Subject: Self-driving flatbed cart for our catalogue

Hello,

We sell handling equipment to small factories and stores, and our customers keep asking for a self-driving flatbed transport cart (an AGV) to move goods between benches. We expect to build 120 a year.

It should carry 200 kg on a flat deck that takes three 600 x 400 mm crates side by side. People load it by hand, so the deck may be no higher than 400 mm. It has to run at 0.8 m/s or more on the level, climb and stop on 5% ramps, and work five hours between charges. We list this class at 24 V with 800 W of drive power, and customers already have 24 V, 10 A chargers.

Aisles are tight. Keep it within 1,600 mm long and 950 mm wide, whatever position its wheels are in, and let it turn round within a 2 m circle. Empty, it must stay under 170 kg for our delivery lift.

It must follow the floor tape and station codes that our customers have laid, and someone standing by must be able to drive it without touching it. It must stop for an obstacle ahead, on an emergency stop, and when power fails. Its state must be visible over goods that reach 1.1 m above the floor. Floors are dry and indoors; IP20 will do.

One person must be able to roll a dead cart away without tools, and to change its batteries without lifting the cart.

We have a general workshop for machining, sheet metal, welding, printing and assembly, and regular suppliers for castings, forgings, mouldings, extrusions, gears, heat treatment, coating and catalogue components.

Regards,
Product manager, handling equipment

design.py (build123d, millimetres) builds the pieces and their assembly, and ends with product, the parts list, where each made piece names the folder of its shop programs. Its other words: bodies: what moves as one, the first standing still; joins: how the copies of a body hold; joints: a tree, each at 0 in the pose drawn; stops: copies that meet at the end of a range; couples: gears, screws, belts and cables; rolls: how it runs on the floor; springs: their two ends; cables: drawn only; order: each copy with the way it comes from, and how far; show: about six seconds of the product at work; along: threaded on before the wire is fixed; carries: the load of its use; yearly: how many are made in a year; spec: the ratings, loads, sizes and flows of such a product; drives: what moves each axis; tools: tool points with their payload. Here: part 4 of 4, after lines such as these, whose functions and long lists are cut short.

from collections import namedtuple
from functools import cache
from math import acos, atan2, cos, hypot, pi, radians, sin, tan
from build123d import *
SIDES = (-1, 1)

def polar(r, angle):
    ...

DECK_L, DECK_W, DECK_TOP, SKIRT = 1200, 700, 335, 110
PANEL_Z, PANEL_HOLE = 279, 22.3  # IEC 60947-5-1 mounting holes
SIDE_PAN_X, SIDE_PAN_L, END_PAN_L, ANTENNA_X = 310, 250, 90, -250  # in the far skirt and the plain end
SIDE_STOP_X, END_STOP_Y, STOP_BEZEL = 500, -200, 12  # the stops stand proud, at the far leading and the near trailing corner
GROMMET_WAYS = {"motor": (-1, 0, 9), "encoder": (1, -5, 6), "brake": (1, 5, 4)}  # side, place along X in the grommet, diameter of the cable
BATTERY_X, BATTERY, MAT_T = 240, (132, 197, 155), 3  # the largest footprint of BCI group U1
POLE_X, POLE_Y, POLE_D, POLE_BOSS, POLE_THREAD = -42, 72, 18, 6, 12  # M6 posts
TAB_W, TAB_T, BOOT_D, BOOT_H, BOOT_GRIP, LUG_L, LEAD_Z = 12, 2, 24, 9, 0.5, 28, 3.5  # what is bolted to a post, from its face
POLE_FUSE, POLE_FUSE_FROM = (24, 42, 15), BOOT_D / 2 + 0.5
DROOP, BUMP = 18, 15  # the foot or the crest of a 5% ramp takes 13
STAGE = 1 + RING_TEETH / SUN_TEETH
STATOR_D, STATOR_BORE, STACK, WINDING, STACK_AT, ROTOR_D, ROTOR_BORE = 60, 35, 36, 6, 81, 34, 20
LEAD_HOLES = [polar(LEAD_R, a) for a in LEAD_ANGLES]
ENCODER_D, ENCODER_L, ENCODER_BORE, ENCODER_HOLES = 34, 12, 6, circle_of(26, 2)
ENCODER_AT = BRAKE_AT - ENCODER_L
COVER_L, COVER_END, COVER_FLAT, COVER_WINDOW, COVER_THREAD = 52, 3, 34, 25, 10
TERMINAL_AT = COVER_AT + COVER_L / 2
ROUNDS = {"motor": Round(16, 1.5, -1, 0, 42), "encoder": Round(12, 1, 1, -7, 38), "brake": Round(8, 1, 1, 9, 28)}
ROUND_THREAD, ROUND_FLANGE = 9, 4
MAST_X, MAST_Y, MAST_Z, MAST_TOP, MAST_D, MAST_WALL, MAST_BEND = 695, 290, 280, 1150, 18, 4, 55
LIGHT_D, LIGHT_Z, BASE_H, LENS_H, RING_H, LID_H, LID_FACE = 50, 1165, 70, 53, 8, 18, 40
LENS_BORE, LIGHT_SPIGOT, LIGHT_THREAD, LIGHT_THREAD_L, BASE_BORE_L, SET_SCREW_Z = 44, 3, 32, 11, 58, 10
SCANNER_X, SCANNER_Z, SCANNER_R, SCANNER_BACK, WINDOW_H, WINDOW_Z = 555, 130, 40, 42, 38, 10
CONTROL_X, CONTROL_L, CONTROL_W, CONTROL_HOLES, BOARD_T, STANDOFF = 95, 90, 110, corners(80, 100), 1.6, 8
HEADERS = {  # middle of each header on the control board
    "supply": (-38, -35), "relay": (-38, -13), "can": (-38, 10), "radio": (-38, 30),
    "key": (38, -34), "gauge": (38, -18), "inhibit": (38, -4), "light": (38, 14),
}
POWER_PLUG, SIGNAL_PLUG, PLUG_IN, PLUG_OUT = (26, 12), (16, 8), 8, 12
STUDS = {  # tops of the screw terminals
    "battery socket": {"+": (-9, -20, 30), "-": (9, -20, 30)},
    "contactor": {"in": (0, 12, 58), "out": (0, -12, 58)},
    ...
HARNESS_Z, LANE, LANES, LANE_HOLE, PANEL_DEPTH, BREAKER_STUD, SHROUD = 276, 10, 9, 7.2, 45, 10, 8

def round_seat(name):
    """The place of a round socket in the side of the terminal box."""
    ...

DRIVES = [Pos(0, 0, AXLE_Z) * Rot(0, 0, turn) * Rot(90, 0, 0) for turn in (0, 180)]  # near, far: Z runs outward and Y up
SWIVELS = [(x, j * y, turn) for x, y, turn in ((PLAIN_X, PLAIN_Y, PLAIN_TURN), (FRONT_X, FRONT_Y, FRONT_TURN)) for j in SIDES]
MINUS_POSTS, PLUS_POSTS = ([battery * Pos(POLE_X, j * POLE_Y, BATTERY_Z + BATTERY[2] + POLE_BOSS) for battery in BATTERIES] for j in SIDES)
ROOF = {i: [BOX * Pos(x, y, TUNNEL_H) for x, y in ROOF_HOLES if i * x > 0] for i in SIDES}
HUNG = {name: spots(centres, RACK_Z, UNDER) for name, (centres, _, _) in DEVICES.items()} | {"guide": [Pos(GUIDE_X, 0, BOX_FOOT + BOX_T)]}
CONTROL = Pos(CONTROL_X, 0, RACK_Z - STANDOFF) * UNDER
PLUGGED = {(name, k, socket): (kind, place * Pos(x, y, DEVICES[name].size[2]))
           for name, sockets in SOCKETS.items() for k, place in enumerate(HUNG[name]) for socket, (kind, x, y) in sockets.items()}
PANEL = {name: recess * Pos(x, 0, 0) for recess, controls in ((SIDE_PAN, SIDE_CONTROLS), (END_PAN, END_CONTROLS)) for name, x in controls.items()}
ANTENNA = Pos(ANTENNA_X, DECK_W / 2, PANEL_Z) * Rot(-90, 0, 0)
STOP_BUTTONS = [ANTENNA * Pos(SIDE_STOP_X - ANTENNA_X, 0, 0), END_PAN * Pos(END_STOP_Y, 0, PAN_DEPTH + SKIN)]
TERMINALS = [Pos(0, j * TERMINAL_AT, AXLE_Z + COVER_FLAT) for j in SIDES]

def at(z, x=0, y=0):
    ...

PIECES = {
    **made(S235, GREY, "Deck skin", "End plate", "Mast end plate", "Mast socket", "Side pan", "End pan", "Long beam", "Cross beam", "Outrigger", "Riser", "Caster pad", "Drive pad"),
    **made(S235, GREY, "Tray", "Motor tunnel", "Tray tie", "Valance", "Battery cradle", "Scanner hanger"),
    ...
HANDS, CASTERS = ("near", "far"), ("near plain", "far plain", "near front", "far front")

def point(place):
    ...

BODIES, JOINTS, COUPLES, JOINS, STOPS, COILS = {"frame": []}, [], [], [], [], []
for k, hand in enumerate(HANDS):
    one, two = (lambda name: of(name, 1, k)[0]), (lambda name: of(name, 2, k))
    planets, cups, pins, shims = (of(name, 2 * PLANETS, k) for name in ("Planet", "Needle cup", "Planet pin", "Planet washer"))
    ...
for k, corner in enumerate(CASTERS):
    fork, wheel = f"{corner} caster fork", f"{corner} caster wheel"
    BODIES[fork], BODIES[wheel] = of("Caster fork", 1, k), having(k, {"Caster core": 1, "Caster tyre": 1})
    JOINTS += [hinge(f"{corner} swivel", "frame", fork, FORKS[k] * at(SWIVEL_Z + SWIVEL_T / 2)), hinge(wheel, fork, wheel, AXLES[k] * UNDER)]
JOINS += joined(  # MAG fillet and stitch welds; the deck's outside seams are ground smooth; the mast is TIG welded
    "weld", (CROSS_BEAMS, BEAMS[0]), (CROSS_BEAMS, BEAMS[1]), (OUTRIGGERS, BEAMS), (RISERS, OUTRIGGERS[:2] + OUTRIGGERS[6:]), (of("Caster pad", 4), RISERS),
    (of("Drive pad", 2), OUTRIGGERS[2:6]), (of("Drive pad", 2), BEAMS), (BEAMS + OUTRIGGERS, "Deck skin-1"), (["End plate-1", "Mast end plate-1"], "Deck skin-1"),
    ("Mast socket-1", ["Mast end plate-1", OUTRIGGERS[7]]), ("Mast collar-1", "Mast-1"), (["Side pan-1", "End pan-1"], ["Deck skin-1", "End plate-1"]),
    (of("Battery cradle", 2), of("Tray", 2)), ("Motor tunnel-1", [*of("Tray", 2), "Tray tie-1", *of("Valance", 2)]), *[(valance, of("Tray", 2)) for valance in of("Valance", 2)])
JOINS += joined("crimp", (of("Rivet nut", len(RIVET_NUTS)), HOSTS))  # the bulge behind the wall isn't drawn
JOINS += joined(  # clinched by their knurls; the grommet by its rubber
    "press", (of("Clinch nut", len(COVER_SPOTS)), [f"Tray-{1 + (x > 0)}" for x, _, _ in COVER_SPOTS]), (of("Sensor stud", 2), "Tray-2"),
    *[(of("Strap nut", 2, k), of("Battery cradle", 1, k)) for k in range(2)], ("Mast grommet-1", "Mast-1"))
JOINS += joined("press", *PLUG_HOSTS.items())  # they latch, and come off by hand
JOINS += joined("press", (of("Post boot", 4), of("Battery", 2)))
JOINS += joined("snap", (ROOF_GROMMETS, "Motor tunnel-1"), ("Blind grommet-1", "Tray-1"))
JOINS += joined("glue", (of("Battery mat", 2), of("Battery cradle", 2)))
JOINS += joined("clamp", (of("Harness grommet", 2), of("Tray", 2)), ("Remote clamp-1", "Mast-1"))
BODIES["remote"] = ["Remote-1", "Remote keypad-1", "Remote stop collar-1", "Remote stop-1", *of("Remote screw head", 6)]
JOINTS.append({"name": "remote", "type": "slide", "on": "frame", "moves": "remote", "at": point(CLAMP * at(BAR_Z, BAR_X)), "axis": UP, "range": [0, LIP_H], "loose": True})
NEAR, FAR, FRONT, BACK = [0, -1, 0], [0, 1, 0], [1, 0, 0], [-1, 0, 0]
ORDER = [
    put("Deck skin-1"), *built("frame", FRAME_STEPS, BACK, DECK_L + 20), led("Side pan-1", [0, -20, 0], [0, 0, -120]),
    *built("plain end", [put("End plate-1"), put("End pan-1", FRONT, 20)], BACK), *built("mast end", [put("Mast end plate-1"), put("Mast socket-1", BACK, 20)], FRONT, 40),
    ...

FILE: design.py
# ---------------------------------------------------------------- product: cables

def cable(d, colour, *route, start="frame", bodies=0):
    """A cable through the corners of a route, bent at 3.5 diameters; its first points, as many as bodies says, lie on the body start."""
    spot = [Vector(p) for p in route]
    ways = [(b - a).normalized() for a, b in zip(spot, spot[1:])]
    through = [(0, spot[0], ways[0])]
    for n, (p, a, b) in enumerate(zip(spot[1:], ways, ways[1:]), 1):
        back = min(3.5 * d * tan(radians(a.get_angle(b) / 2)), 0.49 * (p - spot[n - 1]).length * (1 + (n == 1)), 0.49 * (spot[n + 1] - p).length * (1 + (n == len(spot) - 2)))
        through += [(n, p - a * back, a), (n, p + b * back, b)]
    through.append((len(spot) - 1, spot[-1], ways[-1]))
    return {"d": d, "finish": f"{colour} rubber", "through": [[start if n < bodies else "frame", [round(v, 2) for v in p], [round(v, 4) for v in way]] for n, p, way in through]}


def level(p, z):
    return p[0], p[1], z


def slung(d, colour, a, b, z, *way):
    """A cable that hangs at height z between two terminals under the electrical plate."""
    return cable(d, colour, a, *[level(p, z) for p in (a, *way, b)], b)


def stud(name, terminal, k=0):
    return point(HUNG[name][k] * Pos(STUDS[name][terminal]))


def socket(name, which, k=0, y=0):
    return point(PLUGGED[name, k, which][1] * at(PLUG_IN + PLUG_OUT, 0, y))


def header(name):
    return point(CONTROL * Pos(*HEADERS[name], BOARD_T))


def barrel(unit, x=0, y=0):
    return point(unit * at(-PANEL_DEPTH, x, y))


def battery_lead(k, colour, start, y, *way):
    """From the fuse or the lug on a battery's post, over its lid, up into its plug."""
    post, end = point(start), socket("battery socket", "battery", k, y)
    return cable(7, colour, post, *[level(p, post[2]) for p in (*way, end)], end)


def to_harness(terminal, lane, low, way=(), i=1):
    """From a terminal, at the height low, up into one of the lanes that run over the battery to the grommet at the mast end, or (i = -1) at the plain end."""
    foot = RISE[i] - i * (HARNESS_Z - low) / 2
    return terminal, *[level(p, low) for p in (terminal, *way, (foot, LANE * lane))], (RISE[i], LANE * lane, HARNESS_Z)


def to_panel(d, colour, terminal, lane, name, low, way=(), rise=0):
    """From a terminal through the grommet to a unit in the far skirt."""
    x, y, end = 496 - 7 * lane, 236 - 7 * lane, barrel(PANEL[name], 0, rise)
    return cable(d, colour, *to_harness(terminal, lane, low, way), (x, LANE * lane, HARNESS_Z), (x, y, HARNESS_Z), (end[0], y, end[2]), end)


def to_breaker(terminal, i, *way):
    end = barrel(PANEL["breaker"], i * BREAKER_STUD)
    return cable(7, "red", terminal, *way, (-255, end[1], HARNESS_Z), (-465, end[1], HARNESS_Z), (-490, *end[1:]), end)


def from_motor(k, colour, name, terminal, x, low, *above):
    """From a connector on the motor, down at x into a hanging loop that takes up the suspension's travel, and up through the tunnel's roof into a socket."""
    side, way, d = GROMMET_WAYS[name]
    start, roof = point(TERMINALS[k] * round_seat(name) * at(ROUND_FLANGE + ROUNDS[name].length)), point(ROOF[side][k] * at(0, way))
    loop = (x, *start[1:]), (x, start[1], low), level(roof, low), level(roof, above[0])
    return cable(d, colour, start, *loop, *above[1:-1], level(terminal, above[-1]), terminal, start=f"{HANDS[k]} fork", bodies=2)


def in_motor(k, d, colour, name, start, *route, y=0):
    """A lead from a place in the motor, through the cover's window, to the back of a socket."""
    end = point(TERMINALS[k] * round_seat(name) * at(-ROUND_THREAD, 0, y))
    way = [point(DRIVES[k] * at(*p)) for p in (start, *route)]
    return cable(d, colour, *way, level(way[-1], end[2]), end, start=f"{HANDS[k]} fork", bodies=len(way) + 2)


# Rails
#   24 V battery: two 12 V 35 Ah batteries in series, each with an 80 A fuse on its plus post and its own plug; 60 A breaker and main switch in the plain end; 10 mm2.
#   24 V charging: from the breaker through a 15 A fuse to the socket, 2.5 mm2; the charger gives 10 A at most.
#   24 V drives: breaker, 100 A contactor, distribution block, 6 mm2 to each driver; 37 A rated for both, 110 A for two seconds.
#   24 V precharge: from the 3 A fuse through the precharge relay's contact and 22 ohm to the distribution block; 1.1 A at first, while contactor and brakes are still off.
#   24 V control: 3 A fuse, key switch, control board; 1.8 A. The board feeds receiver, gauge, lamps and safety relay, and by the CAN cable the guide sensor
#     and the drivers' logic, so that the encoders go on counting through a stop. The safety relay feeds scanner, coils and brakes.
#   5 V, 0.5 A and 3.3 V, 0.1 A: regulators on the control board. 5 V for each encoder: from its driver.
# Loads and inputs
#   Motors: 18.4 A, 55 A peak, each from its driver (25 A, 60 A peak) by a 4 x 2.5 mm2 cable and the M16 connector.
#   Encoders: each from its driver's feedback socket, by the M12 connector.
#   The safety relay's outputs: 1 and 2 torque off, 3 brakes, 4 contactor coil, 5 precharge relay's coil, 6 spare. None of them is wired to the drive bus.
#   Brakes, 0.3 A each: from an output of the safety relay, by the M8 connectors. They lift only while the relay is set and the board asks for it.
#   Both stop buttons, the receiver's stop contact and the scanner's stop field: inputs of the safety relay. Any of them opens the drivers' two torque-off channels,
#     the brakes' output, the contactor and the precharge relay, without the board's help, so that neither a welded contact nor current from the rolling motors keeps the cart going.
#   Reset button: the safety relay sets only if the mirror contacts of contactor and precharge relay are closed. It precharges for a second, closes the contactor, and ends the precharge.
#   Control board: reads the relay's state, the scanner's slow field, receiver, charge inhibit and, by CAN, the guide sensor; it commands the drivers by CAN.
#     Its enable and lift outputs switch 24 V to the safety relay's inputs, so that a broken or earthed wire reads as off.
#   The cart follows its tape only toward the scanner. Backing and turning on the spot need a key of the remote held down, and are limited to 0.3 m/s.
#   Key in its third position: the same creep, with the scanner's field muted, to get clear of an obstacle. A dead cart is pushed with its drive wheels jacked up.
#   Lamps: three 20 mA outputs of the control board, by a four-core cable inside the mast.
# Cables of several cores are one strand, and their ties, small plugs, and lugs and boots away from the battery posts aren't drawn
RISE = {1: 184, -1: -205}  # where the harness has climbed to its height, clear of the batteries' way out
CABLES = [
    *[battery_lead(k, "red", PLUS_POSTS[k] * at(LEAD_Z, 0, -POLE_FUSE_FROM - POLE_FUSE[1]), -6, *way)
      for k, way in enumerate([[(-282, -15), (-200, -90)], [(198, -25), (148, -85)]])],
    *[battery_lead(k, "black", MINUS_POSTS[k] * at(LEAD_Z, 0, -LUG_L), 6, (i * BATTERY_X + POLE_X, -145)) for k, i in enumerate(SIDES)],
    slung(7, "black", stud("battery socket", "-"), stud("battery socket", "+", 1), 233),
    slung(7, "black", stud("battery socket", "-", 1), stud("block", "-1"), 194, (100, -40), (-85, -5)),
    to_breaker(stud("battery socket", "+"), -1, (-190, -105, 256), (-222, -30, 276)),
    to_breaker(stud("contactor", "in"), 1, (-175, -47, 228), (-212, -10, 255)),
    slung(7, "red", stud("contactor", "out"), stud("block", "+3"), 189),
    slung(5, "red", stud("block", "+2"), socket("driver", "supply", 0, -6), 210),
    slung(5, "black", stud("block", "-3"), socket("driver", "supply", 0, 6), 211),
    slung(5, "red", stud("block", "+0"), socket("driver", "supply", 1, -6), 210),
    slung(5, "black", stud("block", "-2"), socket("driver", "supply", 1, 6), 203),
    slung(4, "red", stud("contactor", "in"), stud("fuse", "in", 1), 186, (-165, 60)),
    slung(3, "red", stud("fuse", "in", 1), stud("fuse", "in"), 244),
    slung(3, "red", stud("fuse", "out"), header("supply"), 226),
    slung(3, "black", stud("block", "-0"), header("supply"), 222),
    slung(4, "violet", header("can"), socket("driver", "can in"), 218),
    slung(4, "violet", socket("driver", "can out"), socket("driver", "can in", 1), 210, (-25, 75)),
    slung(4, "violet", socket("driver", "can out", 1), socket("guide", "can"), 222),
    slung(4, "grey", header("radio"), socket("receiver", "serial"), 226),
    slung(5, "grey", header("relay"), socket("relay", "board"), 216),
    slung(4, "yellow", socket("receiver", "stop"), socket("relay", "radio"), 209),
    slung(4, "yellow", socket("relay", "contactor"), socket("contactor", "coil"), 200),
    slung(4, "yellow", socket("relay", "precharge"), socket("precharge", "coil"), 210),
    slung(2.5, "red", stud("fuse", "out"), stud("precharge", "in"), 230),
    slung(2.5, "red", stud("precharge", "out"), stud("resistor", "in"), 242),
    slung(2.5, "red", stud("resistor", "out"), stud("block", "+1"), 215),
    slung(4, "yellow", socket("relay", "sto", y=4), socket("driver", "sto"), 211, (-35, -102)),
    slung(4, "yellow", socket("relay", "sto", y=-4), socket("driver", "sto", 1), 215),
    *[from_motor(k, "orange", "motor", socket("driver", "motor", k), -102, 85, 204, 226) for k in range(2)],
    from_motor(0, "green", "encoder", socket("driver", "feedback"), 92, 90, 212, 203),
    from_motor(1, "green", "encoder", socket("driver", "feedback", 1), 92, 90, 207, 220),
    from_motor(0, "yellow", "brake", socket("relay", "brake", y=4), 103, 80, 216, 216),
    from_motor(1, "yellow", "brake", socket("relay", "brake", y=-4), 80, 104, 203, 203),
    *[in_motor(k, 3, colour, "motor", (STACK_AT - WINDING, x, y), (TERMINAL_AT + 4 * n, x, y), y=4 * n * SIDES[k])
      for k in range(2) for n, colour, (x, y) in zip((-1, 0, 1), ("brown", "black", "blue"), LEAD_HOLES)],
    *[in_motor(k, 1.5, "white", "brake", (TERMINAL_AT - 6, -9 * j, 22.3), (TERMINAL_AT - 6, -9 * j, COVER_FLAT - 3), (TERMINAL_AT + j * ROUNDS["brake"].y, -9 * j, COVER_FLAT + 4)) for k, j in enumerate(SIDES)],
    *[in_motor(k, 2, "grey", "encoder", (ENCODER_AT + 2, 0, ENCODER_D / 2), (ENCODER_AT + 2, 0, 27), (TERMINAL_AT - 10, 0, 30)) for k in range(2)],
    to_panel(4, "grey", socket("relay", "stop", y=4), 4, "reset", 218, [(120, 70)]),
    to_panel(5, "grey", header("key"), 3, "key", 250),
    to_panel(4, "grey", header("gauge"), 2, "gauge", 250),
    to_panel(4, "grey", header("inhibit"), 1, "socket", 250, rise=5),
    to_panel(4, "red", stud("fuse", "out", 1), 0, "socket", 195, [(20, 150), (80, 0)]),
    to_panel(4, "black", stud("block", "-0"), -1, "socket", 189, [(-105, 10), (40, -20)], rise=-5),
    cable(5, "yellow", *to_harness(socket("relay", "stop", y=-4), -2, 212, [(110, 20)]), (510, -2 * LANE, HARNESS_Z), (510, 220, HARNESS_Z), (SIDE_STOP_X, 270, PANEL_Z), barrel(STOP_BUTTONS[0])),
    cable(5, "grey", *to_harness(header("light"), -3, 250), (517, -3 * LANE, HARNESS_Z), (517, MAST_Y, MAST_Z), (DECK_L / 2 + 40, MAST_Y, MAST_Z),
          *[(MAST_X - MAST_BEND + x, MAST_Y, MAST_Z + MAST_BEND + z) for x, z in (polar(MAST_BEND * 1.02, a) for a in (-67.5, -45, -22.5))],
          (MAST_X, MAST_Y, MAST_Z + MAST_BEND), (MAST_X, MAST_Y, LIGHT_Z + BASE_BORE_L)),
    cable(5, "black", *to_harness(socket("relay", "scanner"), -4, 200, [(100, 10)]), (480, -4 * LANE, HARNESS_Z), (480, -10, 215), (SCANNER_X - SCANNER_BACK, -10, 215)),
    cable(5, "yellow", *to_harness(socket("relay", "end stop"), 3, 205, [(60, 100), (-100, 20)], i=-1), (-465, 3 * LANE, HARNESS_Z), (-490, -5, 262), (-530, -100, 262),
          (-530, END_STOP_Y, PANEL_Z), barrel(STOP_BUTTONS[1])),
    cable(3, "black", *to_harness(socket("receiver", "antenna"), 4, 218, [(-100, -55)], i=-1), (-480, 4 * LANE, HARNESS_Z), (-480, 200, HARNESS_Z), (ANTENNA_X, 200, PANEL_Z), point(ANTENNA * at(-14))),
]

# ---------------------------------------------------------------- product

PAYLOAD, TOP_SPEED = 200, 3000 * 6 / STAGE ** 2  # kg; degrees a second at the wheel
WHEELS, SWIVEL_JOINTS = [f"{hand} wheel" for hand in HANDS], [f"{corner} swivel" for corner in CASTERS]

product = {
    "name": "Flatbed transport cart AGV",
    "yearly": 120,
    "pieces": PIECES,
    "bodies": BODIES,
    "joins": JOINS,
    "joints": JOINTS,
    "stops": STOPS,
    "couples": COUPLES,
    "springs": COILS,
    "drives": [{"joint": wheel, "by": [f"Stator-{k + 1}", f"Rotor-{k + 1}"], "rated": 35, "peak": 105, "speed": round(TOP_SPEED), "brake": True}
               for k, wheel in enumerate(WHEELS)],  # on a level floor the tread slips from about 35 N m
    "rolls": {"along": FRONT, "wheels": [[wheel, f"Tread-{k + 1}"] for k, wheel in enumerate(WHEELS)] + [[f"{corner} caster wheel", f"Caster tyre-{k + 1}"] for k, corner in enumerate(CASTERS)]},
    "tools": [{"on": "Deck skin-1", "at": [0, 0, DECK_TOP], "payload_kg": PAYLOAD}],
    "carries": [{"on": ["Deck skin-1"], "newtons": round(PAYLOAD * 9.81)}],
    "cables": CABLES,
    "order": ORDER,
    "show": [
        {"light": True, "seconds": 0.5},
        {"move": {swivel: -turn for swivel, (_, _, turn) in zip(SWIVEL_JOINTS, SWIVELS)}, "seconds": 0.8},
        {"move": {"roll": 900}, "seconds": 2},
        {"move": {"near suspension": BUMP, "far suspension": BUMP}, "seconds": 0.4},
        {"move": {"near suspension": 0, "far suspension": 0}, "seconds": 0.4},
        {"move": {swivel: 180 - turn for swivel, (_, _, turn) in zip(SWIVEL_JOINTS, SWIVELS)}, "seconds": 1},
        {"move": {"roll": 0}, "seconds": 3},
    ],
    "spec": {
        "size": [1430, 770, 1428],
        "grams": 130000,
        "volts": 24, "watts": 800, "run_hours": 5,
        "ip": 20,  # the box is shut but for its vent gaps, for dry floors indoors; the two drive units under it are sealed to IP54
        "loads": [{"joint": wheel, "newton_metres": 35} for wheel in WHEELS],
    },
}
